We run parcel rounds from city depots and want a pilot fleet of driverless battery-electric delivery vans. Nobody rides in them; a special-vehicle builder will make them for us.

1. Volume: 50 vans a year.
2. Payload 700 kg in a closed hold of at least 5 m³, floor no more than 800 mm above the road. The load must stay put at 0.8 g.
3. A powered loading door on the right-hand kerb side that passes the 800 mm side of a pallet. Open, it stands out at most 100 mm from the van's side. It presses on a person with no more than 150 N, and opens by hand from inside and outside without power.
4. At most 4.4 m long, 2.05 m wide and 2.4 m high over everything; empty mass at most 1,250 kg.
5. 40 km/h, 120 km on a charge, and a laden start on a 15% ramp. Turning circle at most 12 m between kerbs; at least 110 mm ground clearance when laden.
6. Traction system of 320 V and 30 kW peak, as our crews are equipped for. A full charge within 8 hours from a Type 2 post (IEC 62196, 230 V, 32 A).
7. Wheels on four M12 x 1.5 bolts on a 100 mm circle; number plates of 520 x 110 mm.
8. It senses traffic and people all round, and shows messages ahead and to both sides.
9. No single electrical or brake-circuit fault may take away braking or steering. Bystanders and our control room can stop it.
10. A steady 10 kN push at the middle of either bumper must not bend the frame.
11. Outdoors all year, −10 to 35 °C, rain and road salt.
12. Our depot changes battery and electronics without taking off outer panels.
13. The builder cuts, forms, machines, welds, prints and coats metal, plastics, wood and composites, and has suppliers for castings, forgings, extrusions, mouldings, rubber, glass, circuit boards and vehicle units.

# The design

**What the wheels have to carry**

At the brief's limits the laden van weighs 1,950 kg. A load spread evenly along the hold puts 61% of itself on the rear axle, so a rear wheel carries (1,250/2 + 0.61 × 700)/2 = 526 kg, or 5.2 kN. A front wheel carries 4.4 kN. For potholes I take three times that, and for cornering a side force of 0.7 of the wheel load.

**A flat floor over everything that drives**

A low floor between the wheels would make loading easier, but then wheel boxes split the hold and the battery has to go inside it. The 800 mm limit allows a flat floor above the tyres instead. A 590 mm tyre at its full 75 mm of rear bump reaches 665 mm, and the deck lies at 680. With 16 mm boards the floor is at 696 mm.

A bonded shell would be lighter, but the battery must drop out from below. I choose a welded ladder frame in 6061-T6. Its two rails are 60 × 120 × 5 mm and stand 740 mm apart. Six deck beams of 60 × 120 × 3 lie across them. The sprung weight, spread along the van, bends the rails with about 2.7 kN·m. Over 2 × 51.6 cm³ that is 26 MPa, and 79 MPa in a pothole.

Five 6 kWh lithium iron phosphate modules hang under the rails in a folded tray 1,200 mm long, with a skid plate below.

**Suspension that ends under the deck**

A front strut would stand above the tyre and pierce the floor. Double wishbones with a coil-over keep the damper's upper eye at 621 mm. The lower arm is 20 mm S355 plate. Between rib and ball joint it bends over 53 mm: 4.4 kN × 53 mm / 6.4 cm³ = 36 MPa standing.

At the rear, a rigid axle would sweep its whole travel through the space of the drive unit. Two separate trailing arms leave the middle free. Their dampers push on the deck beams through plate towers. From the upward part of that push the more loaded beam sees about 23 MPa standing and 70 MPa in a pothole. The arm's cross tube works much harder. At 60 × 6 mm it would see about 250 MPa in a pothole, and 300 if a corner adds its side force, against 355. That is thin for a weld that holds a wheel, and with the whole payload over the rear axle a wheel carries (1,250/2 + 700)/2 = 662 kg. So the tube is 70 × 10 mm: 300 × 12.5/24.9 × 662/526 = 190 MPa. Its weld still needs a fatigue test.

**Drive and steering**

The ramp needs 1,950 × 9.81 × 0.163 = 3.1 kN, or 920 N·m at the two driven wheels. A bought 30 kW unit with 110 N·m and a 12:1 reducer gives 110 × 12 × 0.94 = 1,240 N·m at peak. At 370 rpm the wheels run 41 km/h. Cardan half shafts turn bought hub units with the 100 mm bolt circle.

Turning the front wheels on the spot takes about 270 N·m each. At full lock the steering arms' levers are about 65 and 130 mm, so the rack needs 6.2 kN. The chosen steer-by-wire rack gives 7 kN.

**A door that leaves the pavement free**

A hinged door 1.4 m wide would swing across the pavement, and a plain slider needs a rail along the outside. This door moves out 60 mm on two short profile rails, then 950 mm forward on two long ones. A bent 10 mm steel carrier joins the pairs.

The door weighs about 30 kg. As it leaves its latches its weight hangs 690 mm behind the plug carriages, which makes 200 N·m. They stand 200 mm apart in height and take this as 1.0 kN each. From the slide carriages the lever is 590 mm, and each takes about 86 N·m, so I use the long type. The gearmotor gives 2 N·m on a 20 mm pinion radius, or 100 N; on a 15% slope the door needs 44 N plus friction. Screw and worm hold without power, so Bowden cables release drives and latches from a handle in the hold and one behind the charging flap.

**A skin for fifty vans**

Press tools and injection moulds would stand idle at this volume. Flanks and roof are 2 mm 5052 sheet, laser-cut and rolled, and bonded to a welded aluminium cage that grows with them. Double-curved painted panels are vacuum-formed in ABS, mask and glazing in smoked polycarbonate. The brow over the mask is split in the middle, so that each half leaves its buck diagonally. ABS grows more than aluminium, so sills and bumpers sit on 3 mm foam tape, and the bumpers have one locating stud and two in wide holes. Pods and lamp bezels are printed in resin. Brackets, arms and gussets are laser-cut, and most frame members are sawn.

**Eyes, boxes and faults**

A roof lidar, two corner lidars, 14 cameras, two radars and six parking sensors look round the van. Their computer sits with the controllers in the nose. About 350 W of heat goes into the bay; a fan of 240 m³/h carries that off with a rise of 4 to 5 K at its free flow, and somewhat more through the air pipes.

Two 12 V batteries feed two branches. Each has its own rack winding and its own brake unit, one for the front axle and one for the rear. Steering on one winding is meant for a rolling van, not for turning on the spot. Four stop buttons and a radio stop act on the safety controller. Two buttons are on the rear bumper. The front ones sit in the chin, 834 mm above the road, as the front beam leaves them room in the bumper only at knee height.

The 320 V cables run between the rails, and the roof sensors' leads climb behind the mask. Brake hoses arch from upturned pipe ends, to leave slack for lock and wheel travel.

**Building and opening it again**

The frame is welded and coated first. Axles, drive unit and trays go in from below. The floor follows, then the cage, fitted out beside the line and held by eight M10 bolts. Skins and pods are bonded on last. The bay's units come out through an 800 × 700 mm opening in the bulkhead. The pack drops after its plugs, its earth strap and twelve bolts.

**Check against the brief**

- Payload: for a spread load the members worked out above stay under yield in a pothole, with 79 MPa in the frame against about 115 beside a weld, and 300 × 12.5/24.9 = 151 in the rear arms' cross tubes against 355. Fatigue of the frame's welds must still be worked out. Missed for a load stacked at the door. The wheels are rated at 520 kg, so the empty van must stay under about 1,220 kg. A load stacked at the door would overload them, so higher-rated wheels and tyres must be chosen for the worst stacking, and the rest of the rear arms worked out for it too. The tyres can't be larger, as the deck leaves 15 mm over them at full bump. The 662 kg hold for a stack midway between the wheels; against the kerb side or behind the axle it loads a wheel more, which must be worked out. Whether any of this size carries that at 40 km/h must still be checked; if none does, the buyer must be asked whether a loading plan may cap the weight at the door.
- Hold: met, about 5.9 m³ (3.17 × 1.48 × 1.29 m, less roof slopes and door gear). Floor: met, 696 mm.
- Load at 0.8 g: 5.5 kN against eight 8 kN lashing eyes; to be tested with the bulkhead, and with a lashed pallet on its loose bearers, which could roll or slide.
- Door width: met, 833 mm at the upper latch and 910 elsewhere. Behind the door's step over the wheel arch a lip stands 130 mm above the floor, so a pallet must be lifted over it. Forks can't then set it on the floor, so three loose wooden bearers, 100 mm high, come with the van and lie under its bottom boards. The pallet stands at 796 mm, and its 100 mm fork opening ends 200 mm above the floor: forks 40 mm thick leave through the 70 mm above the lip. The bearers count as load.
- Door standing out: met, 60 mm. Closing force: 100 N by control up to the last 4 mm, to be tested. Opening by hand: provided, to be tested.
- Size: met, 3.98 × 1.86 × 2.09 m. Mass: estimated at 1,100 kg, perhaps nearer 1,200; to be weighed.
- Ramp: met by calculation, 1,240 against 920 N·m. Speed: 41 km/h on the tyre's free radius, but a laden tyre can roll 3% less far; to be measured, and the 12:1 gearing made longer if it misses 40. Range: 150 km estimated, to be tested.
- Turning circle: about 10.9 m, with the outer wheel at an estimated 29.5°; to be tested.
- Clearance: about 127 mm under the front subframe (142 less 15 of spring travel), less tyre squash, which may take 17 mm at most; to be measured, and the front springs seated higher if it takes more.
- 320 V and 30 kW: met, with five 64 V modules and a drive unit of 30 kW peak. Charging: met, 30 kWh / 6.6 kW = 4.5 hours plus losses, and about an hour of warming in frost.
- Wheel bolts and plates: met, four M12 × 1.5 on 100 mm, and plate carriers of 530 × 130 mm.
- Sensing: to be tested. Messages: fitted on three sides, but the open door hides the rear 128 mm of the kerb-side display. The computer must then keep messages to its front 292 mm.
- Faults and remote stop: to be tested. The rack's mechanical parts are single. The force that one winding must give a rolling van is to be worked out, and the buyer asked whether steering only on the move is enough after a fault.
- Bumper push: met by calculation, 10 kN × 740 mm / 4 over 14.6 cm³ = 127 MPa in the beam, against 240 for 6061-T6. The front beam meets only the top 40 mm of each rail, so that weld needs a test.
- Weather: to be tested.
- Depot service: met for battery and bay units, missed for the headlamps. They come out forward, and their bonded bezels are cut off; clips to replace that bond must still be worked out on the slanting mask. Cameras, corner lidars and parking sensors are cut from their adhesive. The radars are bonded behind the bumpers, and the stop buttons are held by nuts behind rear bumper and chin; whether they can be changed from below is to be tested.

The front arches are tight. Front bump travel is 45 mm, of which the payload takes 13 to 15, so a deep pothole reaches the solid stop. How hard it hits must be measured against the threefold load taken above.

**Open points**

- The model that follows still has the 520 kg wheels and the bonded lamp bezels, and leaves out the pallet's bearers.
- Wheel rating, the frame's fatigue, the rest of the rear arms, steering on one winding and the blow at the front stop hold up its release, and so do the lamp clips and the tests named above.

design.py (build123d, millimetres) builds the pieces and their assembly, and ends with product, the parts list, where each made piece names the folder of its shop programs. Its other words: bodies: what moves as one, the first standing still; joins: how the copies of a body hold; joints: a tree, each at 0 in the pose drawn; stops: copies that meet at the end of a range; loops: pins that close a linkage; couples: gears, screws, belts and cables; rolls: how it runs on the floor; springs: their two ends; cables: drawn only; order: each copy with the way it comes from, and how far; show: about six seconds of the product at work; along: threaded on before the wire is fixed; carries: the load of its use; yearly: how many are made in a year; spec: the ratings, loads, sizes and flows of such a product; drives: what moves each axis; tools: tool points with their payload; unit: two parts of one bought reducer or screw. Part 1 of 8:

FILE: design.py
"""A driverless electric delivery van. The nose points to -y, the kerb side is -x and y = 0 is the back of the pillar."""

import functools
import math

from build123d import *


# ---------------------------------------------------------------- main sizes
WHEELBASE, TRACK, FRONT_TRACK, FRONT_Y = 2610, 1550, 1536, 15
REAR_Y = FRONT_Y + WHEELBASE
TYRE_D, TYRE_W, RIM_D = 590, 175, 490
AXLE_Z = TYRE_D / 2
WALL, SKIRT_WALL, SKIN = 3, 4, 2  # formed and hot-bent plastic panels; the rolled aluminium of roof and flanks, which grows with the cage
BOND = 0.15  # bond line, drawn thin and even; on the van it takes up what the frame strays, and is an elastic bead where plastic meets metal
SEAM = 2  # gap between two panels
EDGE_BREAK = 0.3  # on cut edges that a hand meets
LAP = 22  # overlap of bonded panels
PROUD = -WALL - BOND  # depth of a panel that is bonded on top of the green skin
LINING, SKIN_LINING = WALL + BOND, SKIN + BOND  # depth of what is bonded behind it

# ---------------------------------------------------------------- box: half section as (x, z)
TUCK, CREASE, WAIST, SHOULDER, EAVE = (800, 682), (850, 882), (872, 1377), (782, 1865), (650, 2056)  # the waist is where the crown's tangents meet
CREASE_R, WAIST_R, SHOULDER_R, EAVE_R = 20, 4000, 30, 100
FLANK, FLANK_R = [TUCK, CREASE, WAIST, SHOULDER, EAVE], [CREASE_R, WAIST_R, SHOULDER_R, EAVE_R]
ROOF_EDGE_Z = 1926
PILLAR_Y, DOOR_Y, TAIL_Y, ROOF_Y = -225, 1320, 2745, -80
GLASS_Z, GLASS_END_Y, GLASS_STEP_Y = (1120, 1675), 985, 620
RECESS_RIM, RECESS_FLOOR = (1150, 1648), ((819, 1190), (790, 1602))

# nose: rows from the chin up, each (front corner, side corner, end at the pillar)
NOSE = [
    [(506, -537, 705), (768, -345, 705), (795, -212, 705)],
    [(534, -610, 761), (826, -400, 868), (850, -212, 881)],
    [(533, -618, 906), (822, -420, 1150), (852, -212, 1150)],
    [(509, -590, 1082), (789, -430, 1190), (819, -212, 1190)],
    [(524, -590, 1602), (774, -424, 1602), (790, -212, 1602)],
    [(517, -613, 1700), (792, -422, 1648), (818, -212, 1648)],
    [(517, -613, 1730), (787, -418, 1690), (813, -212, 1690)],
    [(517, -549, 1865), (782, -308, 1865), (782, 50, 1865)],
    [(425, -275, 2056), (650, -95, 2056), (650, 50, 2056)],
    [(300, -130, 2056), (450, -10, 2056), (450, 50, 2056)],
]
NOSE_CORNERS, NOSE_CREASES, NOSE_CROWN = (60, 45, 4, 0), (0, 12, 10, 14, 14, 10, 8, 10, 50, 0), 10
CHIN_Z = (715, 1131)
MASK_Z, MASK_SEAM_X = (884, 1724), 450  # the mask is in three, so that each leaves its buck
LAMP_X, LAMP_Z, LAMP_SIZE, LAMP_R, LAMP_ANGLE, LAMP_Y = 527, (1205, 1413), (100, 144), 22, 13, -591
SCOOP_FLOOR, SCOOP_X, SCOOP_R = (184, 1888), 260, 8
BEZEL_WALL, LENS_DEPTH, MASK_SEAL, EDGE_TRIM = 8, 22, 30, (14, 2)
TURRET_R, TURRET_Y, TURRET_TAIL_Y, TURRET_TOP, TURRET_DRAFT = 174, -374, -88, 2092, 6
PANE, PANE_X, PANE_Z, PANE_R = 2, 158, (2012, 2077), 16
LIGHT_W, LIGHT_Z = 20, (1728, 1833, 1878)

# tail: sections along y, each (lower edge, crease, shoulder, eave)
TAIL = [
    [(816, 2690, 742), (851, 2690, 882), (783, 2690, 1865), (643, 2690, 2073)],
    [(803, 3195, 742), (838, 3195, 884), (772, 3222, 1862), (630, 3075, 2062)],
    [(690, 3268, 742), (715, 3268, 890), (670, 3268, 1800), (560, 3268, 1870)],
    [(480, 3268, 742), (500, 3268, 900), (470, 3268, 1600), (380, 3268, 1680)],
]
TAIL_CORNERS, TAIL_CREASES, TAIL_CROWN, TAIL_WALL, TAIL_FOOT = (0, 14, 18, 60), (0, 45, 40, 0), 28, 5, 790
TAIL_SEAM_X, TAIL_RADII = 480, (88, 110)

# ---------------------------------------------------------------- skirt: stations from nose to tail, each (foot, crease, step, top edge)
SKIRT_X, SKIRT_FOOT, SILL_Z = 858, 170, 195
SKIRT = [
    [(535, -655, 150), (535, -655, 610), (535, -582, 686), (535, -578, 720)],
    [(826, -468, 150), (826, -468, 732), (812, -428, 762), (806, -412, 778)],
    [(858, 0, 150), (858, 0, 764), (843, 0, 786), (835, 0, 798)],
    [(858, 222, 150), (858, 222, 764), (843, 232, 786), (835, 238, 798)],
    [(858, 522, 150), (858, 522, 590), (821, 510, 648), (802, 504, 678)],
    [(858, 2090, 150), (858, 2090, 590), (821, 2096, 648), (802, 2100, 678)],
    [(858, 2308, 150), (858, 2308, 768), (844, 2300, 791), (836, 2296, 804)],
    [(858, 2935, 150), (858, 2935, 768), (843, 2948, 791), (835, 2955, 804)],
    [(858, 3085, 150), (858, 3085, 850), (851, 3088, 872), (847, 3090, 884)],
    [(858, 3240, 150), (858, 3240, 750), (850, 3222, 836), (845, 3212, 884)],
    [(700, 3305, 150), (700, 3305, 750), (700, 3288, 836), (700, 3278, 884)],
    [(500, 3305, 150), (500, 3305, 750), (500, 3288, 836), (500, 3278, 884)],
]
SKIRT_CORNERS, SKIRT_CREASES = (22, 28, 5, 25, 25, 25, 25, 20, 20, 40, 30, 0), (0, 6, 5, 5, 0)
ARCH_X, ARCH_LIP, FLARE, FLARE_BLEND = 888, 60, 55, 50
NOSE_TAPER = math.degrees(math.atan2(SKIRT_X - SKIRT[1][0][0], -SKIRT[1][0][1]))
FOOT_FACET = (818, -466, 400), (0.8, -0.55, -0.17)  # a point and the normal of the facet under the bumper's corner
FRONT_ARCH, REAR_ARCH = (FRONT_Y, 280, 330), (REAR_Y - 10, 292, 320)  # y, z, radius
BUMPER_SEAM_X, BUMPER_LOW, BUMPER_TIP, BUMPER_RADII = 505, 367, (735, -524), (10, 12)
BUMPER_LEDGE = 825, PILLAR_Y, 779  # under the chin's end
REAR_SEAM_X, REAR_LOW = 600, 420
GROOVE_Y, GROOVE_Z, GROOVE_R, GROOVE_DEPTH, GROOVE_RIM = (655, 1990), (228, 520), 105, 20, 16
ISLAND_Y, ISLAND_Z, ISLAND_R = (785, 1860), (283, 460), 70
SILL_SEAMS, SILL_GAP, FLAP_Y, FLAP_TOP = (955, 2050), 3, 615, 560
GRIP_Y, GRIP_Z, GRIP_R, GRIP_DEPTH, GRIP_RIM = (850, 938), (358, 396), 10, 12, 6
VALANCE = [
    [(505, -600, 178), (745, -455, 178), (765, -380, 178)],
    [(517, -646, 217), (755, -484, 196), (775, -380, 196)],
    [(512, -584, 280), (750, -455, 232), (770, -380, 232)],
    [(512, -592, 335), (750, -460, 290), (770, -380, 290)],
    [(520, -651, 372), (760, -490, 340), (775, -380, 340)],
    [(520, -651, 415), (760, -490, 415), (775, -380, 415)],
]
VALANCE_Z, VALANCE_END_Y = (186, 400), -440
PLATE_W, PLATE_Z, PLATE_Y, STRIP_W, STRIP_RISE, STRIP_LENS_Z = 530, (230, 360), -644, 88, 26, (456, 497)

# trimming directions of the formed panels that wrap round a corner
BROW_PULL, MASK_PULL, BUMPER_PULL, REAR_PULL = (0.6, -0.6, 0.5), (0.75, -0.66, 0), (0.8, -0.6, 0.2), (0.85, 0.53, 0)
TRIM_R = 5  # the router leaves round inside corners

# ---------------------------------------------------------------- ladder frame, sections as (width, height, wall)
DECK_Z = 680
RAIL, RAIL_X = (60, 120, 5), 370
BEAM, BEAM_LENGTH, BEAM_Y = (60, 120, 3), 1580, (-400, 500, 1030, 1640, 2130, 3040)
RAIL_TOP = DECK_Z - BEAM[1]
RAIL_FOOT, RAIL_FACE = RAIL_TOP - RAIL[1], RAIL_X + RAIL[0] / 2
SKIRT_LINING = SKIRT_WALL + BOND
TAPE = 20, 3  # sills, bumpers and tail slide on it by 1.6 mm at each end between frost and sun
SKIRT_BED, TAIL_BED = SKIRT_WALL + TAPE[1], TAIL_WALL + TAPE[1]  # depth of what carries them
SILL_X, FLAP_X = SKIRT_X - SKIRT_BED, SKIRT_X - SKIRT_LINING
CRASH, CRASH_Z, CRASH_R, WING, REAR_BEAM = (60, 80, 3), (560, 500), 240, 270, 1320
FRAME_Y = SKIRT[0][0][1] + SKIRT_BED + CRASH[0], SKIRT[-1][0][1] - SKIRT_BED - CRASH[0]
CRASH_TAPE_Z, BUMPER_STUD, BUMPER_WASHER = 28, (30, 1.5, 75), (6.4, 18, 1.6)  # a stud is (base, its thickness, length)
BUMPER_STUD_HOLES = (-430, 11), (0, 6.6), (430, 11)  # x and diameter: the middle one locates the bumper, the others let it grow
SIDE_RAIL, SIDE_RAIL_Y, OUTRIGGER_Y = (100, 30, 3), (470, 2160), (3010, 3130)
SILL_RAIL, SILL_RAIL_Y, HANGER, HANGER_X, HANGER_Y = (60, 25, 2.5), (970, 2160), (30, 30, 2.5), 812, (1000, 2120)
STRIP, FRONT_STRIP_Y, PACK_STRIP_Y = (60, 20), (-560, 220), (320, 2080)
STRIP_Z = RAIL_FOOT - STRIP[1]
MOUNT, MOUNT_Y = (40, 40, 25), [BEAM_Y[k] + 50 for k in (0, 2, 4, 5)]
TOWER, TOWER_DEPTH, BRACE, BRACE_AT = 10, 85, (60, 60, 4), (2190, 420)
DOUBLER, HAUNCH = (130, 8), (40, 140)  # a rear tower keeps the deck beam's depth for the first length from each end, and has its own from the second
LASHING_BLOCK, LASHING_X, LASHING_PLATE, LASHING_RING, LASHING_BEAMS = (30, 30), 690, (40, 4), (26, 4), (1, 3, 4, 5)
LASHING_Y = [BEAM_Y[k] + (BEAM[0] + LASHING_BLOCK[1]) / 2 for k in LASHING_BEAMS]
SOUND_AT, SOUNDER, SOUNDER_STRAP = ((1, -480), (-1, -480), (1, 3150)), (90, 40), (24, 3, 75)  # side and y of the horn, the front and the rear sounder
EARTH_AT = (-1, 560, 1), (1, 560, 1), (-1, 700, 1), (1, 2435, 1), (1, 700, -1), (1, 1250, -1)  # side, y and the way that the lug points: two batteries, inlet, drive unit, two trays
TRAY_EARTH_Z, EARTH_LUG = 320, (16, 2, 9, 28)  # palm, its thickness, barrel, reach
VENT = 6

# ---------------------------------------------------------------- suspension: front points as (x, z), rear points as (y, z) from the pivot
BUMP, FRONT_BUMP, REBOUND = 46, 29, 39  # damper stroke; at the wheel +75 behind, -58, and in front the +45 that the arches leave at full lock
DAMPER, EYE_D, EYE_GAP, EYE_HOLE = 436, 36, 52, 12.3
DAMPER_WASHER, TOWER_WASHER, DAMPER_BOLT, TOWER_BOLT = (13, 24, 2.5), (13, 30, 6), 100, 110  # each bolt's plain shank reaches through both cheeks
DAMPER_D, PISTON_D, PISTON_H, ROD_D, DAMPER_TOP, SPRING_Z, SPRING_D, WIRE = 46, 36, 16, 18, 270, (116, 348), 86, 15
PIVOT, PIVOT_TUBE, SPINDLE_D, BUSH_LENGTH, BUSH_FLANGE, PIVOT_THREAD = 202, (40, 4), 25, 30, 3.6, 36
COLLAR_SEAT, COLLAR_PLAY, COLLAR_FLANGE, COLLAR_SPIGOT, COLLAR_BORE, SPINDLE_RECESS = 18, 0.06, (36, 4), 17, 12.5, 9
SHIM = 1  # one at each end of a spindle, chosen to fill the welded fork; unequal ones at the upper arm set the caster
FORK = PIVOT + 2 * SHIM
BUSH_SEAT, BUSH_PRESS, BUSH_PLAY, END_FLOAT = 32.5, 0.1, 0.25, 0.8  # pressing in takes up half of the play
LOWER_PIVOT, UPPER_PIVOT = (370, 166), (430, 424)
LOWER_BALL, UPPER_BALL = (693, 0, 166), (638, 20, 470)  # kingpin inclination 10 degrees, caster 4 degrees, scrub radius 45; weld and socket spanner fit between the lower nut and the hub plate
LOWER_ARM, UPPER_ARM = math.dist(LOWER_PIVOT, LOWER_BALL[::2]), math.dist(UPPER_PIVOT, UPPER_BALL[::2])
PLATE, UPPER_PLATE, LOWER_PLATE, ARM_ROOT, ARM_TIP, RIB_EYE, TOWER_EYE_X = 8, 12, 20, 88, 44, (220, 31), 490
ARM_CLIPS = (40, -68), (40, 68)  # holes for the hose clips
STUD, SOCKET_D, SOCKET_BORE, SOCKET_Z = (35, 22, 26, 16), 50, 49.92, (-24, 8)  # a stud is (ball, wide end of its taper, from the ball to the ear, thread)
ROD_STUD, ROD_SOCKET_D, ROD_SOCKET_Z = (27, 18, 20, 14), 40, (-20, 6)
EAR, TAPER, UPPER_EAR_W = 20, 1 / 10, 88
HUB_X, HUB_PILOT, PILOT_LENGTH, HUB_SQUARE, CALIPER_AT = 742, 76, 12, 72, (98, 42)
FRONT_HUB_X = HUB_X - (TRACK - FRONT_TRACK) / 2
FRONT_PLATE, REAR_PLATE, HUB_PLATE_H = 15, 18, 166
SUBFRAME_BOLT_Y, SUBFRAME_WASHER, FOOT, DOWEL, DOWEL_Y, SUBFRAME_TUBE = 150, (13, 24, 2.5), (60, 380, 15), (10, 30), 175, (260, 172)
TRAIL, TRAIL_X, CROSS_TUBE, CROSS_AT, TRAIL_EYE, REAR_DAMPER_X, REAR_LEAN = 420, RAIL_FACE + TOWER + FORK / 2, (70, 10), (298, -98), (300, -33), 570, 31
TRAIL_Y, CROSS_TUBE_X = REAR_Y - TRAIL, TRAIL_X - PIVOT / 2 + 4
TRAIL_PLATE_X = CROSS_TUBE_X + 12, REAR_DAMPER_X - (EYE_GAP + PLATE) / 2, REAR_DAMPER_X + (EYE_GAP + PLATE) / 2
ARM_COVER, COVER_START, GUSSET, GUSSET_ANGLES = (250, 4), 35, (185, 112), (0, 67)  # a gusset's length on the hub plate and on the cross tube
LINER_R, LINER_X, LINER_EDGE, LINER_LEG, LINER_BEND = 375, 640, (836, 858), 270, 60
LINER_STAY, LINER_SCREW = (30, 130), (830, 285)  # width and reach; x and z

# ---------------------------------------------------------------- wheel, from the hub plate outward
WHEEL_SEAT, WHEEL_PAD, WHEEL_PCD, SPIGOT_D, WHEEL_BOLTS = 56, 14, 100, 57, 4  # 4 x M12 x 1.5 on a 100 mm circle
WHEEL_MIDDLE = TRACK / 2 - HUB_X
BOLT_HOLE, CONE_ANGLE, CONE_DEPTH, WHEEL_SHANK = 14, 60, 8, 25
BEAD_D, RIM_W, FLANGE_W = 457.2, 140, 6  # 18 x 5.5 J rim
TREAD_GROOVES, GROOVE_W, TREAD_DEPTH = (-48, -16, 16, 48), 8, 6
FACE_PROFILE, FACE_TIP_R, FACE_SIDE_R = [(243, RIM_W / 2 + FLANGE_W), (236, 90), (214, 91), (130, 80)], 232, 152
CAP_D, CAP_TOP, BADGE_R = 140, 98, 52
COLLAR_R, COLLAR_NECK, COLLAR_H, CAP_WALL, CAP_BARB, BARB_W = (63, 67.8), 4, 8, 2, 0.6, 12
CLIPS, CLIP_W, CLIP_WALL, CLIP_FOOT, CLIP_BARB, CLIP_RIB = 6, 24, 2, (190, 209), 0.8, (214.6, 54)  # the rib's radius and its back
DISC_D, DISC_Z, HUB_FLANGE_Z, SPIGOT_Z, STUB_AF = 240, (16, 30), (36, 49), 64, 24

# ---------------------------------------------------------------- steering and drive
STEER_POSE = -21.5
ARM_POSE = (0.83, 0.02)
RACK_END, RACK_STROKE, RACK_D, RACK_HALF, RACK_FOOT = (375, 150, 219), 70, 28, 255, (200, 45)
TIE_BALL = 653, 138, LOWER_BALL[2] + STUD[2] + EAR + ROD_STUD[2]
TIE_LENGTH = math.dist(RACK_END, TIE_BALL)
TIE_AF, TIE_GAP, TIE_THREAD = 20, 50, 30
CROSS_X, YOKE_D, YOKE_BACK, OUTPUT_D, OUTPUT_X = (190, 670), 68, 45, 56, 60
BOSS_X, STUB_TIP_X, SHAFT_BOLT_X, SHAFT_BOLT_HOLE, SHAFT_BOLT_GRIP = 98, 102, 113, 8.2, 48
MOTOR_AT, MOTOR_D, DRIVE_LUGS, LUG = (-190, 20), 220, [(-150, -375), (150, -375), (0, 180)], (50, 24)

# ---------------------------------------------------------------- trays under the rails and their units, each ((length, width, height), (x, y))
TRAY, TRAY_X, TRAY_Z, TRAY_R, LID = 3, 335, 190, 5, 2
PACK_Y, POWER_TRAY_Y, FRONT_TRAY_Y, PACK_BOLTS = (880, 2080), (320, 860), (-545, -205), 6
TRAY_RIB, POWER_RIB_Y, FRONT_RIB_Y = 40, (326, 590, 854), (-538, -367, -212)
DRAIN, SCUPPER, SCUPPER_X = 18, 24, 116
POWER_DRAINS, FRONT_DRAINS = [(SCUPPER_X, 355), (SCUPPER_X, 560), (260, 620), (260, 825)], [(SCUPPER_X, -340), (SCUPPER_X, -240)]  # on each side, between the units
MODULE, MODULE_Y, MODULE_PITCH, MODULES = (640, 200, 205), 1135, 207, 5
POLE_X, POLE, BUS_BAR = 270, (24, 4), (26, 3)
MODULE_BOLT_X, MODULE_THREAD, PACK_RIB, PACK_LINER = 290, 22, (60, 10), 2
MANAGER, MANAGER_Y, OUTLET = (640, 130, 205), 960, (240, 60)
SERVICE_PLUG, BRANCH_FUSE, BRANCH_FUSE_X, HEATER = (80, 46, 30), (24, 22), 62, (600, 180, 1.5)
ACCUMULATOR, ACCUMULATOR_AT, ACCUMULATOR_PORT = (64, 105), (40, -30), (16, 14)  # the port is M16 x 1.5
CHARGER, CONVERTER = ((400, 240, 100), [(0, 725)]), ((200, 240, 70), [(0, 455)])
BATTERY, BRAKE_UNIT = ((175, 240, 190), [(-220, 455), (220, 455)]), ((150, 130, 190), [(-230, -290), (230, -290)])
RADIATOR, PUMP = ((480, 90, 230), [(0, -485)]), ((140, 120, 190), [(0, -290)])
TANK, TANK_AT, HOSE_HOLE_AT = (100, 150, 80), (530, 1250), (145, -60)
FOOT_INSET, FOOT_THREAD, FLANGE = 15, 12, (20, 3)

# ---------------------------------------------------------------- body cage and hold
CAGE, BOTTOM_RAIL, STRINGER, WAIST_RAIL = (40, 40, 2.5), (40, 30, 2.5), (40, 20, 2), (65, 40, 3)
FLANK_LEAN = [math.atan2(b[0] - a[0], b[1] - a[1]) for a, b in ((CREASE, WAIST), (WAIST, SHOULDER))]
CROWN_LEG = WAIST_R * math.tan((FLANK_LEAN[0] - FLANK_LEAN[1]) / 2)
CROWN_X = WAIST[0] - CROWN_LEG * math.sin(FLANK_LEAN[0]) + WAIST_R * (1 - math.cos(FLANK_LEAN[0]))  # the flank's widest line
CROWN_Z = WAIST[1] - CROWN_LEG * math.cos(FLANK_LEAN[0]) + WAIST_R * math.sin(FLANK_LEAN[0])
CAGE_X, CAGE_Z = CROWN_X - SKIN_LINING - WAIST_RAIL[0] - CAGE[0] / 2, DECK_Z + BOTTOM_RAIL[1]
HOLD_X = CAGE_X - CAGE[0] / 2
FLANK_RIB, FLANK_RIB_Z, FOOT_RAIL_Z, RIB_WINDOW = 6, (715, 1700), 850, ((8, 42), (905, 1035))
HOOP_Y, HOOP_R, ROOF_STRINGER_X = (27, 760, 1298, 2723), 160, (-480, 0, 480)
CAGE_Y = BEAM_Y[0] + BEAM[0] / 2, TAIL[-1][0][1] - TAIL_BED
STRINGER_Y, WAIST_RAIL_Y = (ROOF_Y + 5, TAIL_Y - SEAM), ((PILLAR_Y + 10, DOOR_Y - 14), (PILLAR_Y + 10, TAIL_Y - SEAM))
TAIL_POST_X, TAIL_HEAD_Z, DOOR_POST_X, TAIL_RIB = 620, 1720, 510, 12
FLOOR, LINING_BOARD, LINING_Z, LINING_SCREW_Z, LINING_SCREW_OFF = 16, 6, (698, 1750), (800, 1660), 8
LINING_Y, TAIL_LINING_Y = (10, HOOP_Y[2] + 7), CAGE_Y[1] - CAGE[0]
LOOM_HOLES, LOOM_HOLE, POD_LOOM_HOLES, POD_LOOM_HOLE = [(-220, -110), (220, -110)], 70, ((640, -330), (560, -160)), 40
FLOOR_Z, BULKHEAD_Y = DECK_Z + FLOOR, HOOP_Y[0] - CAGE[0] / 2 - WALL
SHELF_Z, CARRIER_Y, CARRIER_X, STAND_X, STAND_Y = (895, 1712), -500, 600, 170, (-490, -200)
SHELF_WEB_X, SHELF_WEB_Y, STRAP, STRAP_HOLE_Z, LIDAR_PLATE, LIDAR_SCREW_X = 420, -520, (30, 470), 220, (190, 120), 80
HATCH_X, HATCH_Z, HATCH_LAP, HATCH, BULKHEAD_POST_X = 400, (940, 1640), 30, 3, 455
CAGE_WASHER, CAGE_HOLE, FLOOR_GAP = (10.5, 25, 4), 14, 5  # the gap round the floor is caulked
SERVICE_X, SERVICE_Y, SERVICE_LAP, SERVICE_LID = 170, (780, BEAM_Y[2] - BEAM[0] / 2), 36, 4
AIR_PIPE, AIR_PIPE_AT, AIR_PIPE_Z, SHELF_FOAM = (90, 2), (585, -255), (665, 1745), (90, 20, 239)

# ---------------------------------------------------------------- plug-sliding door on the kerb side
PLUG, SLIDE = 60, 950
GUIDE, CARRIAGE, CARRIAGE_TOP, CARRIAGE_HOLES, GUIDE_PITCH = (20, 17.5), (92.2, 44), 30, (50, 32), 60  # profile rail 20 with the long carriage
GUIDE_Z = CROWN_Z - 100, CROWN_Z + 100
DOOR_BAR, DOOR_BAR_X, DOOR_RIB, DOOR_RIB_Y, DOOR_RIB_Z, DOOR_HEAD_Z = (20, 40), 830, (8, 40), (1350, 2684), (828, 1905), 1760
DOOR_TOP_Z, STRIKER_LENGTH, CORNER_STRIKER, LATCH_BRACKET, LATCH_OFF = 1888, 44, (788, 1685), (77, 90, 6), 57
DOOR_SILL_Y, DOOR_SILL_Z = (1346, 2070), 735
DOOR_PLATE, DOOR_PLATE_Y, PLUG_X, SLIDE_Y, DOOR_CARRIER, CARRIER_R = 12, 1318, 605, 1400, 10, 20
PLUG_GUIDE, SLIDE_GUIDE, GUIDE_END = 220, 1120, 20  # the rails' lengths, and from an end to the first hole
PINION_D, DOOR_RACK, DOOR_RACK_Y, DOOR_MOTOR, ACTUATOR, ACTUATOR_X = 40, (16, 20), (1375, 2460), (76, 76, 45), (110, 76, 46), 535
STRIKER_X, SEAL, SEAL_SQUEEZE, LIP_SEAL = 828, (14, 10), 1.5, 20  # the shut door squeezes the seals by 15%
THRESHOLD_Y, THRESHOLD_FOOT, THRESHOLD_LOW = 2080, 24, 735
FLAP_HINGE, INLET_AT, INLET, INLET_BRACKET = (844, 208, 200), (790, 400), (96, 96, 14), 200  # IEC 62196 Type 2
HANDLE, HANDLE_X, RESCUE_AT, BOWDEN_Y = (56, 56, 30), 660, (34, 300), 900

# ---------------------------------------------------------------- pods, each level (z, outline, corner radius)
POD_WALL, LENS_D, LENS_LENGTH, SONAR, SONAR_D, LEAD_HOLE = 3, 20, 22, (283, 425), 24, 12
LENS_FLANGE, LENS_FLAT, LENS_SLEEVE = 2, (9, 4), (26, 12)  # the flat and how deep it starts, the sleeve and its depth
ROOF_POD_RIM, ROOF_POD_HEAD = [(461, -399), (555, -399), (606, -335), (606, -140), (461, -240)], [(454, -406), (558, -406), (612, -337), (612, -135), (454, -235)]
ROOF_POD = [
    (1935, [(505, -372), (540, -372), (580, -320), (580, -200), (505, -250)], 12),
    (1984, [(478, -382), (545, -382), (598, -325), (598, -150), (478, -250)], 18),
    (1990, ROOF_POD_RIM, 26), (1997, ROOF_POD_HEAD, 32), (2018, ROOF_POD_HEAD, 32), (2025, ROOF_POD_RIM, 26),
]
ROOF_POD_RISE, ROOF_POD_LAND = (0, 3, 3, 1, 0, 0), 1.5  # how far each level lies higher inside, and the square land where the top runs out on the roof
ROOF_POD_RELIEF, ROOF_POD_RELIEF_Z = [(458, -355), (464, -360), (486, -362), (486, -345), (458, -345)], (1980, 2002)  # gives the underside such a land
SIDE_POD_HEAD = [(770, -353), (880, -347), (880, -266), (770, -260)]
SIDE_POD = [
    (1403, [(770, -338), (836, -334), (836, -278), (770, -272)], 12),
    (1460, [(770, -350), (868, -344), (868, -269), (770, -263)], 14),
    (1467, SIDE_POD_HEAD, 16), (1503, SIDE_POD_HEAD, 16),
    (1510, [(770, -346), (873, -340), (873, -273), (770, -267)], 10),
]
CORNER_POD_X, CORNER_POD_ROOT, CORNER_POD_SWEEP = 862, 670, 3
CORNER_POD, CORNER_POD_RADII = [(-478, 803), (-358, 803), (-350, 868), (-406, 868)], (16, 10, 12, 28)  # its outer end, as (y, z)
REAR_POD_Y, REAR_POD_RIM = 3110, [(840, -80), (927, -62), (927, 62), (840, 80)]
REAR_POD = [(448, [(840, -72), (919, -55), (919, 55), (840, 72)], 8), (456, REAR_POD_RIM, 14), (494, REAR_POD_RIM, 14), (502, [(840, -72), (919, -55), (919, 55), (840, 72)], 8)]
POD_LENSES = [((585, -371.5, 2007.5), (0.79, -0.62, 0)), ((880, -306, 1485), (1, 0, 0)), ((927, 0, 475), (1, 0, 0))]  # roof, side and rear: point and normal
SIDE_POD_FRONT, SIDE_POD_CAP, ROOF_POD_PANEL = ((848, -348.8, 1485), (0.055, -1, 0)), ((770, 852), (-336, -277)), (548, -330, (2000, 2015))
POD_LEADS = [((545, -290, 1992), (0.41, -0.48, 0.78)), ((794, -306, 1485), (1, -0.08, 0.07)), ((792, -402, 838), (0.55, -0.8, -0.2)), ((858, REAR_POD_Y, 475), (1, 0, 0))]
CORNER_LIDAR, CORNER_LIDAR_AT = (58, 40, 20), (-398, 834)
TURRET_LENSES, LIDAR = [(-13, 1955), (13, 1955), (0, 1996)], (120, 120, 196)
TAB_Y, TAB_Z, TAB_X = (705, 875), (362, 392), 866

# ---------------------------------------------------------------- displays, lamps and electronics
FRONT_DISPLAY, FRONT_DISPLAY_Z, SIDE_DISPLAY, SIDE_DISPLAY_Y, LAMP_BODY = (720, 400, 84), 1370, (420, 330, 18), 290, (70, 110, 70)
TAIL_LAMP, TAIL_LAMP_AT, STOP_AT, RADAR, RADAR_AT = (70, 420, 18), (540, 1170), (450, 630), (120, 70, 30), (200, 460)
STOP_CUP, STOP_DEPTH, STOP_HOLE = 80, 42, 22.3
FRONT_STOP_AT = 300, 834  # in the chin, between its creases and under the lower shelf
TAIL_CAMERA_Z, REAR_RADAR_Z, REAR_SONAR_X, REAR_SONAR_Z = 1650, 640, (-560, -190, 190, 560), 600
BUMPER_LAMP, BUMPER_LAMP_Z, REVERSING_X, FOG_X, REFLECTOR, REFLECTOR_X = (110, 50, 18), 690, 320, 150, (90, 40, 7), 540
REAR_PLATE_Z, PLATE_LAMP, PLATE_LAMP_Z = 980, (100, 24, 26), 1070
COMPUTER, FUSE_BOX = ((320, 220, 90), [(0, -330)]), ((200, 120, 60), [(0, -110)])
SAFETY, CONTROLLER = ((200, 150, 50), [(-420, -300)]), ((200, 150, 50), [(420, -300)])
SWITCH, MODEM = ((160, 110, 40), [(650, -110)]), ((160, 110, 40), [(0, -110)])
FAN, FAN_BORE = ((120, 120, 40), [(-240, -330)]), 115.6
RELAY = (80, 60, 40), [(240, -330)]
BOARD, BOARD_AT, BOARD_INSET, STANDOFF = (190, 80, 1.6), (440, -110), 5, (4.2, 8)
BOARD_COVER, BOARD_LEAD_Z = ((210, 94, 72), [(side * BOARD_AT[0], BOARD_AT[1]) for side in (-1, 1)]), 42
LAMP_SOCKETS, SUPPLY_SOCKET, CAN_SOCKET = [(x, -32) for x in (-64, -38, -14, 20, 46, 66)], (-87, -12), (-87, 20)  # two headlamps, reversing lamp, tail lamp, two more loads


# ================================================================ stock shapes and fasteners
X, Y, Z = Vector(1, 0, 0), Vector(0, 1, 0), Vector(0, 0, 1)
SIDES = (-1, 1)  # kerb side first
PITCHES = {3: 0.5, 5: 0.8, 6: 1, 8: 1.25, 10: 1.5, 12: 1.75, 14: 2, 16: 2, 20: 2.5}
HEXAGONS = {5: (8, 3.5, 4.7), 6: (10, 4, 5.2), 8: (13, 5.3, 6.8), 10: (16, 6.4, 8.4), 12: (18, 7.5, 10.8), 14: (21, 8.8, 12.8), 16: (24, 10, 14.8), 20: (30, 12.5, 18)}  # across flats, head, nut
CLINCH_HOLE = 8.7  # for a self-clinching nut M6
ON_BASE = (Align.CENTER, Align.CENTER, Align.MIN)


def at(origin, z_dir=Z, x_dir=None):
    return Plane(origin, x_dir=x_dir, z_dir=z_dir).location


def peg(start, way, diameter, length):
    return Solid.make_cylinder(diameter / 2, length, Plane(start, z_dir=way))


def disc(diameter, low, high, centre=(0, 0)):
    return peg((*centre, low), Z, diameter, high - low)


def hexagon(across, low, high):
    with BuildPart() as bar:
        with BuildSketch(Plane.XY.offset(low)):
            RegularPolygon(across / 2, 6, major_radius=False)
        extrude(amount=high - low)
    return bar.part


def joined(*solids, less=()):
    """One piece: the solids, less the rooms."""
    with BuildPart() as piece:
        for solid in solids:
            add(solid)
        for room in less:
            add(room, mode=Mode.SUBTRACT)
    return piece.part


def drilled(piece, holes):
    """Each hole is (mouth, way, diameter, depth)."""
    return joined(piece, less=[peg(*hole) for hole in holes])


def deburred(sheet, thickness):
    """Breaks the edges where a sheet's cut sides meet its two faces."""
    with BuildPart() as piece:
        add(sheet)
        sides = piece.faces().filter_by(lambda face: 2 * face.area / sum(edge.length for edge in face.edges()) < 1.05 * thickness)
        edges = [edge for face in sides for edge in face.edges()]
        chamfer([edge for edge in edges if edges.count(edge) == 1], EDGE_BREAK)
    return piece.part


def tap_drill(d):
    return round(d - PITCHES[d] - 0.01, 1)


def with_pilots(holes):
    """Blind threads, each with the tap drill's run of three pitches beyond it."""
    return [*holes, *((mouth, way, tap_drill(d), depth + 3 * PITCHES[d]) for mouth, way, d, depth in holes)]


def turned(profile):
    """A profile of (radius, z) round the z axis."""
    with BuildPart() as piece:
        with BuildSketch(Plane.XZ):
            Polygon(*profile, align=None)
        revolve(axis=Axis.Z)
    return piece.part


def cornered(points, radius=0):
    """An outline with one radius at all corners, or one for each."""
    radii = radius if isinstance(radius, (list, tuple)) else [radius] * len(points)
    start = tuple((a + b) / 2 for a, b in zip(points[-1], points[0]))
    face = Face(Wire(rounded_line([start, *points, start], radii))).clean()
    return face if face.normal_at().Z > 0 else -face


def oblong(xs, ys, radius=0):
    return cornered([(xs[0], ys[0]), (xs[1], ys[0]), (xs[1], ys[1]), (xs[0], ys[1])], radius)


def about_x(points):
    return [*((x, -y) for x, y in points), *reversed(points)]


def about_y(points):
    return [*points, *((-x, y) for x, y in reversed(points))]


def plate(outline, thickness, holes=(), windows=()):
    """A flat piece about its middle plane; each hole is (x, y, diameter)."""
    with BuildPart() as piece:
        with BuildSketch():
            add(outline)
            for window in windows:
                add(window, mode=Mode.SUBTRACT)
            for x, y, diameter in holes:
                with Locations((x, y)):
                    Circle(diameter / 2, mode=Mode.SUBTRACT)
        extrude(amount=thickness / 2, both=True)
    return piece.part


def length_of(ends):
    return ends[1] - ends[0]


def tube(section, length, holes=()):
    """Box section (width, height, wall), round tube (diameter, wall), along z."""
    with BuildPart() as piece:
        with BuildSketch():
            if len(section) == 3:
                Rectangle(*section[:2])
            else:
                Circle(section[0] / 2)
            offset(amount=-section[-1], mode=Mode.SUBTRACT)
        extrude(amount=length)
    return drilled(piece.part, holes)


def bar(section, length, holes=()):
    with BuildPart() as piece:
        Box(*section, length, align=ON_BASE)
    return drilled(piece.part, holes)


def vent(section):
    """Lets the air out of a tube that is welded shut."""
    return [((0, -section[1] / 2, 40), Y, VENT, section[2] + 1)]


def bent_tube(points, radii, section):
    """A box section bent in the xy plane, its width in that plane."""
    width, height, wall = section
    with BuildPart() as piece:
        with BuildSketch():
            add(strip(points, radii, width, -width / 2))
        extrude(amount=height / 2, both=True)
        with BuildSketch():
            add(strip(points, radii, width - 2 * wall, wall - width / 2))
        extrude(amount=height / 2 - wall, both=True, mode=Mode.SUBTRACT)
    return piece.part


def make_bolt(d, length):
    return joined(hexagon(HEXAGONS[d][0], 0, HEXAGONS[d][1]), disc(d, -length, 0))


def shank_thread(length):
    """From a plain-shanked M12 bolt's head."""
    return 30 - length, -length


def make_cap_screw(d, length):
    head, key = {5: (8.5, 4), 6: (10, 5), 8: (13, 6), 10: (16, 8)}[d]
    return joined(disc(head, 0, d), disc(d, -length, 0), less=[hexagon(key, d / 2, d)])


def make_lock_nut(d):
    across, _, height = HEXAGONS[d]
    return joined(hexagon(across, 0, height), disc(0.9 * across, height, height + 0.3 * d), less=[disc(d, 0, 2 * d)])


def make_plain_nut(d, height):
    return joined(hexagon(HEXAGONS[d][0], 0, height), less=[disc(d, 0, height)])


def make_washer(bore, outside, thickness):
    return joined(disc(outside, 0, thickness), less=[disc(bore, 0, thickness)])


def make_set_screw(d, length):
    return joined(disc(d, -length, 0), less=[hexagon(d / 2, -d / 2, 0)])


def make_clinch_nut():
    return joined(disc(11, 0, 4), disc(CLINCH_HOLE, -0.9, 0), less=[disc(6, -0.9, 4)])


def make_grommet(hole):
    """For a panel that lies under z = 0."""
    bore, seat, rim = hole / 2 - 3, hole / 2, hole / 2 + 4
    return turned([(bore, 2), (rim, 2), (rim, 0), (seat, 0), (seat, -WALL), (rim, -WALL), (rim, -WALL - 2), (bore, -WALL - 2)])


def feet(size):
    """Four tapped feet under a large unit, two under a small one."""
    x, y = size[0] / 2 - FOOT_INSET, size[1] / 2 - FOOT_INSET
    return [(-x, -y), (x, y), (x, -y), (-x, y)][:4 if max(size) >= 240 else 2]


def foot_holes(size):
    return [((x, y, 0), Z, 6, FOOT_THREAD) for x, y in feet(size)]


def feet_of(*units):
    return [(x + u, y + v) for size, spots in units for x, y in spots for u, v in feet(size)]


def case(size, fins=0):
    """A bought unit's case, on z = 0."""
    with BuildPart() as unit:
        Box(*size, align=ON_BASE)
        fillet(unit.edges().filter_by(Axis.Z), 6)
        if fins:
            with Locations((0, 0, size[2])):
                with GridLocations((size[0] - 40) / fins, 0, fins, 1):
                    Box((size[0] - 40) / fins / 2, size[1], 20, mode=Mode.SUBTRACT)
    return unit.part


def cased(size, fins=0):
    """A bought unit that is screwed on from behind."""
    return drilled(case(size, fins), foot_holes(size))


def lugs(size):
    """As feet, but in the flange that stands out at both ends of a unit."""
    return [(x, math.copysign(size[1] / 2 + FLANGE[0] / 2, y)) for x, y in feet(size)]


def lugs_of(*units):
    return [(x + u, y + v) for size, spots in units for x, y in spots for u, v in lugs(size)]


def flanged(size, fins=0):
    """A bought unit that is screwed down from above."""
    flange = plate(oblong((-size[0] / 2, size[0] / 2), (-size[1] / 2 - FLANGE[0], size[1] / 2 + FLANGE[0]), 6), FLANGE[1], [(x, y, 6.6) for x, y in lugs(size)])
    return joined(case(size, fins), Pos(0, 0, FLANGE[1] / 2) * flange)


# ================================================================ shared bodies of the skin
def toward(a, b, length):
    return a + (b - a).normalized() * min(length, 0.45 * (b - a).length)


def both_sides(row):
    """A row of the +x side, joined to its mirror image."""
    return [(-x, y, z) for x, y, z in reversed(row)] + list(row)


def soften(rows, creases):
    """Rounds each crease into several rows, one for every 14 degrees that it turns."""
    out = [rows[0]]
    for below, row, above, width in zip(rows, rows[1:], rows[2:], creases[1:]):
        turn = max((b - a).get_angle(c - b) for a, b, c in zip(below, row, above))
        steps = max(round(turn / 14) - 1, 1)
        for t in (k / steps for k in range(steps + 1)):
            out.append([toward(b, a, width) * (1 - t) ** 2 + b * 2 * t * (1 - t) + toward(b, c, width) * t * t for a, b, c in zip(below, row, above)])
    return out + [rows[-1]]


def contour(row, corners, crowns):
    """Ends and middle of each span of a row, with its corners blended and its long sides crowned."""
    points = [row[0]]
    for j in range(1, len(row)):
        end = toward(row[j], row[j - 1], corners[j])
        points += [(points[-1] + end) / 2 + Vector(crowns.get(j, (0, 0, 0))), end]
        if corners[j]:
            start = toward(row[j], row[j + 1], corners[j])
            points += [(end + row[j] * 2 + start) / 4, start]
    return points


def heading(ring, j):
    """The way that a contour runs at its point j."""
    if j % 2:
        return (ring[j + 1] - ring[j - 1]).normalized()
    ways = [(ring[j + k] * 4 - ring[j + 2 * k] - ring[j] * 3).normalized() * k for k in (-1, 1) if 0 <= j + k < len(ring)]
    return (ways[0] + ways[-1]).normalized()


def lofted(rows, corners, creases, depth, crowns=None, axis=(0, 0, 1), lid=False):
    """A solid lofted through rows stacked along axis, each face set back by depth. A deeper body runs out past the open edges of a shallower one; lid: the last row closes it."""
    rings = [contour(row, corners, crowns or {}) for row in soften([[Vector(p) for p in row] for row in rows], creases)]
    axis, wires, last = Vector(axis), [], len(rings) - 1
    for i, ring in enumerate(rings):
        points = []
        for j, point in enumerate(ring):
            rises = [rings[k + 1][j] - rings[k][j] for k in (i - 1, i) if 0 <= k < last]
            first, second = (rise.cross(heading(ring, j)).normalized() for rise in (rises[0], rises[-1]))
            point += (first + second) * (depth / (1 + first.dot(second)))
            if j in (0, len(ring) - 1):
                point += heading(ring, j) * (2 * depth if j else -2 * depth)
            if i == 0 or i == last and not lid:
                point += rises[0] * (((ring[j] - point).dot(axis) + (depth if i else -depth)) / rises[0].dot(axis))
            points.append(point)
        spans = [Edge.make_bezier(a, middle * 2 - (a + b) / 2, b) for a, middle, b in zip(points[::2], points[1::2], points[2::2])]
        wires.append(Wire([*spans, Edge.make_line(points[-1], points[0])]))
    return Solid.make_loft(wires, ruled=True)


def twice(sizes):
    return (*reversed(sizes), *sizes)


@functools.cache
def nose(depth):
    return lofted([both_sides([*row, (row[2][0] + 5, 500, row[2][2])]) for row in NOSE], twice(NOSE_CORNERS), NOSE_CREASES, depth, {4: (0, -NOSE_CROWN, 0)}, lid=True)


@functools.cache
def tail(depth):
    rows = [both_sides(row[::-1]) for row in TAIL]
    return lofted(rows, twice(TAIL_CORNERS[::-1]), TAIL_CREASES, depth, {2: (-TAIL_CROWN, 0, 0), 6: (TAIL_CROWN, 0, 0)}, (0, 1, 0), lid=True)


@functools.cache
def valance(depth):
    return lofted([both_sides(row) for row in VALANCE], twice((30, 25, 0)), (0, 16, 14, 14, 14, 0), depth)


def set_back(points, depth):
    """A line of (u, v) points moved to its left by depth."""
    ways = [(Vector(b) - Vector(a)).normalized() for a, b in zip(points, points[1:])]
    lefts = [Vector(-way.Y, way.X) for way in (ways[0], *ways, ways[-1])]
    return [tuple(Vector(p) + (a + b) * (depth / (1 + a.dot(b))))[:2] for p, a, b in zip(points, lefts, lefts[1:])]


def turns(points):
    """Degrees to the left that a line turns at each inner point."""
    angles = [math.degrees(math.atan2(b[1] - a[1], b[0] - a[0])) for a, b in zip(points, points[1:])]
    return [(b - a + 180) % 360 - 180 for a, b in zip(angles, angles[1:])]


def rounded_line(points, radii, depth=0):
    """A line with a radius at each inner point, moved to its left by depth."""
    moved, edges = [Vector(p) for p in set_back(points, depth)], []
    start = moved[0]
    for before, corner, after, radius, turn in zip(moved, moved[1:], moved[2:], radii, turns(points)):
        leg = (radius - math.copysign(1, turn) * depth) * math.tan(math.radians(abs(turn)) / 2)
        way = (corner - before).normalized()
        end = corner + (after - corner).normalized() * leg
        edges.append(Edge.make_line(start, corner - way * leg))
        if radius:
            edges.append(Edge.make_tangent_arc(corner - way * leg, way, end))
        start = end
    return [*edges, Edge.make_line(start, moved[-1])]


def strip(points, radii, thickness, depth=0):
    """The section of a bent sheet: it lies to the left of the line, from depth on."""
    outer, inner = rounded_line(points, radii, depth), rounded_line(points, radii, depth + thickness)
    return Face(Wire([*outer, Edge.make_line(outer[-1] @ 1, inner[-1] @ 1), *inner, Edge.make_line(inner[0] @ 0, outer[0] @ 0)]))


def bent(points, radii, thickness, plane, start, end, depth=0):
    """A bent sheet: its section on plane, from start to end along the plane's normal."""
    with BuildPart() as sheet:
        with BuildSketch(plane.offset(start)):
            add(strip(points, radii, thickness, depth))
        extrude(amount=end - start, dir=plane.z_dir)
    return sheet.part


def block(x, y, z):
    """The room between two values of each coordinate."""
    return Solid.make_box(*(abs(b - a) for a, b in (x, y, z)), Plane((min(x), min(y), min(z))))


def prism(points, pull, below=40, above=400):
    """What a router leaves of a panel when it follows points, with its spindle along pull."""
    plane = Plane((0, 0, 0), z_dir=pull)
    flat = [plane.to_local_coords(Vector(p)) for p in points]
    low, outline = min(p.Z for p in flat) - below, [(p.X, p.Y) for p in flat]
    if sum(turns([outline[-1], *outline, outline[0]])) < 0:
        outline.reverse()
    start = tuple((a + b) / 2 for a, b in zip(outline[-1], outline[0]))
    line = [start, *outline, start]
    with BuildPart() as kept:
        with BuildSketch(plane.offset(low)):
            add(Face(Wire(rounded_line(line, [TRIM_R * (turn < -20) for turn in turns(line)]))))
        extrude(amount=max(p.Z for p in flat) + above - low, dir=plane.z_dir)
    return kept.part


def panel(outer, inner, kept, *openings):
    """A formed panel: what lies between two bodies, trimmed."""
    with BuildPart() as shell:
        add(kept)
        for opening in openings:
            add(opening, mode=Mode.SUBTRACT)
        add(outer, mode=Mode.INTERSECT)
        add(inner, mode=Mode.SUBTRACT)
    return shell.part


def pull_frame(pull, side=1):
    """A corner panel is drawn as it lies on its buck; this stands it on the van."""
    way = Vector(side * pull[0], *pull[1:])
    return at((0, 0, 0), way, Z.cross(way))

def on_buck(piece, pull):
    return joined(pull_frame(pull).inverse() * piece)


def mirrored(piece):
    with BuildPart() as other:
        add(piece)
        mirror(about=Plane.YZ, mode=Mode.REPLACE)
    return other.part


def on_line(a, b, z):
    """The point at height z on the line through a and b."""
    return tuple(p + (q - p) * (z - a[-1]) / (b[-1] - a[-1]) for p, q in zip(a, b))


def frustum(ys, zs, radius, x, x_far, slope, depth):
    """A rounded oblong at x that grows by slope on its way in to x_far; its flanks are moved out by depth."""
    rings = []
    for level in (x + 10, x_far):
        grow = (x - level) * slope + depth * math.hypot(1, slope)
        with BuildSketch(Plane.YZ.offset(level)) as ring:
            with Locations((sum(ys) / 2, sum(zs) / 2)):
                RectangleRounded(ys[1] - ys[0] + 2 * grow, zs[1] - zs[0] + 2 * grow, radius + grow)
        rings.append(ring.sketch.wire())
    return Solid.make_loft(rings, ruled=True)


def flare_line(radius):
    """From the arch's lip to where the flare runs out into the skirt, as (x, radius)."""
    foot = radius + ARCH_LIP + FLARE
    return [(ARCH_X, radius + ARCH_LIP), (SKIRT_X + 2, foot - 12), (SKIRT_X, foot)]


def flare(arch, depth):
    y, z, radius = arch
    lip, blend, foot = flare_line(radius)
    line = set_back([on_line(blend, foot, foot[1] + 10), blend, lip, (ARCH_X, 0)], -depth)
    with BuildPart() as cone:
        with BuildSketch(Plane((0, y, z))):
            add(cornered([*line, (SKIRT_X - 100, 0), (SKIRT_X - 100, radius)], [0, FLARE_BLEND + depth, GROOVE_RIM - depth, 0, 0, 0]))
        revolve(axis=Axis((0, y, z), (1, 0, 0)))
    return cone.part


@functools.cache
def skirt_body(depth):
    """The +x half of the skirt."""
    stations = [[(0, y, z) for _, y, z in SKIRT[0]], *SKIRT, [(0, y, z) for _, y, z in SKIRT[-1]]]
    foot, crease, step, edge = ([Vector(p) for p in row] for row in zip(*stations))
    foot = [(p.X, p.Y, 0) for p in foot]
    edge = [top + (top - low).normalized() * 25 for low, top in zip(step, edge)]
    return lofted([foot, crease, step, edge, [(p.X, p.Y, 1100) for p in edge]], (0, *SKIRT_CORNERS, 0), SKIRT_CREASES, depth)


def tapered(shape):
    """Turned in with the side of the bumper."""
    return shape.rotate(Axis((SKIRT_X, 0, 0), (0, 0, 1)), -NOSE_TAPER)


@functools.cache
def bumper(depth):
    """The skirt ahead of the front wheel, with its half of the flare."""
    body, cone, way = skirt_body(depth), tapered(flare(FRONT_ARCH, depth)), Vector(FOOT_FACET[1]).normalized()
    with BuildPart() as corner:
        add([body, cone])
        split(bisect_by=Plane(Vector(FOOT_FACET[0]) - way * depth, z_dir=way), keep=Keep.BOTTOM)
    return corner.part


@functools.cache
def skirt(depth):
    """The skirt with the flares of its wheel arches and the groove round the sill's cover."""
    body = skirt_body(depth)
    floor_x = SKIRT_X - GROOVE_DEPTH - depth
    groove = frustum(GROOVE_Y, GROOVE_Z, GROOVE_R, SKIRT_X, floor_x, -0.9, depth).cut(frustum(ISLAND_Y, ISLAND_Z, ISLAND_R, SKIRT_X, floor_x - 1, 1.1, -depth))
    flares = [flare(arch, depth) for arch in (FRONT_ARCH, REAR_ARCH)]
    with BuildPart() as half:
        add(body)
        add(flares)
        add(groove, mode=Mode.SUBTRACT)
        fillet([edge for edge in half.edges(Select.LAST) if abs(edge.center().X - SKIRT_X + depth) < 0.01 and 200 < edge.center().Z < 540 and 600 < edge.center().Y < 2050], GROOVE_RIM - depth)
    return half.part


def flap_body(depth):
    """With the finger recess behind the tab."""
    with BuildPart() as body:
        add(skirt(depth))
        add(frustum(GRIP_Y, GRIP_Z, GRIP_R, SKIRT_X, SKIRT_X - GRIP_DEPTH - depth, -0.3, depth), mode=Mode.SUBTRACT)
        fillet([edge for edge in body.edges(Select.LAST) if abs(edge.center().X - SKIRT_X + depth) < 0.01], GRIP_RIM - depth)
    return body.part


def arch_opening(arch, pull, taper=False):
    y, z, radius = arch
    way, mouth = Vector(pull).normalized(), Face(Wire.make_circle(radius, Plane((ARCH_X, y, z), z_dir=(1, 0, 0))))
    return Solid.extrude((tapered(mouth) if taper else mouth).translate(way * -30), way * 200)


def ledge(station, y=None):
    """The skirt's top edge at one of its stations."""
    x, station_y, z = SKIRT[station][3]
    return x, station_y if y is None else y, z


@functools.cache
def side_glass(depth):
    """The glazing on the flank, with the recess that holds the display."""
    points = set_back(FLANK[1:4], depth)
    (low_x, low_z), (high_x, high_z) = RECESS_FLOOR
    recess = set_back([on_line((low_x, low_z), (NOSE[2][2][0], RECESS_RIM[0]), RECESS_RIM[0] - 25), *RECESS_FLOOR, on_line((high_x, high_z), (NOSE[5][2][0], RECESS_RIM[1]), RECESS_RIM[1] + 35)], depth)
    middle = (low_x + high_x) / 2
    step = set_back([(middle - 60, GLASS_STEP_Y - 95), (middle + 90, GLASS_STEP_Y + 55)], depth)
    with BuildPart() as hollow:
        with BuildSketch(Plane.XZ.offset(300)):
            Polygon(*recess, (950, recess[-1][1]), (950, recess[0][1]), align=None)
        extrude(amount=-1200)
        with BuildSketch(Plane.XY.offset(1000)):
            Polygon(*step, (step[1][0] + 100, step[1][1]), (step[1][0] + 100, -400), (step[0][0], -400), align=None)
        extrude(amount=800, dir=(0, 0, 1), mode=Mode.INTERSECT)
    with BuildPart() as glass:
        with BuildSketch(Plane.XZ.offset(280)):
            add(Face(Wire([*rounded_line(FLANK[1:4], [WAIST_R], depth), *Wire.make_polygon([points[2], (700, points[2][1]), (700, points[0][1]), points[0]], close=False).edges()])))
        extrude(amount=-1400)
        add(hollow.part, mode=Mode.SUBTRACT)
        crown = glass.faces().filter_by(GeomType.CYLINDER).edges()
        fillet([edge for edge in crown if abs(edge.center().Z - WAIST[1]) < 290 and -270 < edge.center().Y < GLASS_END_Y], 8 - depth)
    return glass.part


def turret(depth):
    """A round front that runs back to just short of the roof."""
    with BuildPart() as cup:
        for z, inset in ((z, (z - SCOOP_FLOOR[1]) * TURRET_SLOPE) for z in (SCOOP_FLOOR[1] - 40, TURRET_TOP - depth)):
            r = TURRET_R - inset - depth
            with BuildSketch(Plane.XY.offset(z)):
                with BuildLine():
                    ThreePointArc((-r, TURRET_Y), (0, TURRET_Y - r), (r, TURRET_Y))
                    Polyline((r, TURRET_Y), (r, TURRET_TAIL_Y - inset - depth), (-r, TURRET_TAIL_Y - inset - depth), (-r, TURRET_Y))
                make_face()
                fillet(vertices().group_by(Axis.Y)[-1], 70 - inset - depth)
        loft(ruled=True)
        fillet(cup.edges().group_by(Axis.Z)[-1], 12 - depth)
    return cup.part


# ================================================================ holes in the skin, each (mouth, way, diameter, depth)
def socket_at(point, normal, diameter):
    way = Vector(normal).normalized()
    return Vector(point) + way * 12, -way, diameter, 28


def in_socket(hole):
    """On the panel's face, with y upward."""
    mouth, way, *_ = hole
    return at(mouth + way * 12, -way, way.cross(Z))


def flipped(hole):
    mouth, way, *sizes = hole
    return Vector(-mouth.X, mouth.Y, mouth.Z), Vector(-way.X, way.Y, way.Z), *sizes


def turret_lens(x, z):
    radius = TURRET_R - (z - SCOOP_FLOOR[1]) * TURRET_SLOPE
    reach = math.sqrt(radius ** 2 - x ** 2)
    return socket_at((x, TURRET_Y - reach, z), (x, -reach, radius * TURRET_SLOPE), LENS_D)


def chin_stop(x, z):
    """Square to the chin's crowned face."""
    low, high = NOSE[1][0], NOSE[2][0]
    half = high[0] - NOSE_CORNERS[0]
    y = on_line(low, high, z)[1] - NOSE_CROWN * (1 - (x / half) ** 2)
    return socket_at((x, y, z), (2 * NOSE_CROWN * x / half ** 2, -1, (high[1] - low[1]) / (high[2] - low[2])), STOP_CUP)


def lidar_window(half, radius):
    """The lidar comes up through it, with the turret's cables ahead of it."""
    return Pos(0, 0, SCOOP_FLOOR[1]) * plate(oblong((-half, half), (STAND_Y[0] + 12, TURRET_Y + half), radius), 20)


TURRET_SLOPE = math.tan(math.radians(TURRET_DRAFT))
CORNER_WAY = (Vector(SKIRT[1][0]) - Vector(SKIRT[0][0])).normalized()
ROOF_POD_HOLE, SIDE_POD_HOLE, CORNER_POD_HOLE, REAR_POD_HOLE = (socket_at(*lead, LEAD_HOLE) for lead in POD_LEADS)
FRONT_STOP_HOLES = [chin_stop(side * FRONT_STOP_AT[0], FRONT_STOP_AT[1]) for side in SIDES]
CHIN_HOLES = [flipped(CORNER_POD_HOLE), CORNER_POD_HOLE, *FRONT_STOP_HOLES]
SONAR_HOLE = socket_at(Vector(*SKIRT[0][0][:2], SONAR[1]) + CORNER_WAY * SONAR[0], CORNER_WAY.cross(Z), SONAR_D)
TURRET_HOLES = [turret_lens(x, z) for x, z in TURRET_LENSES]
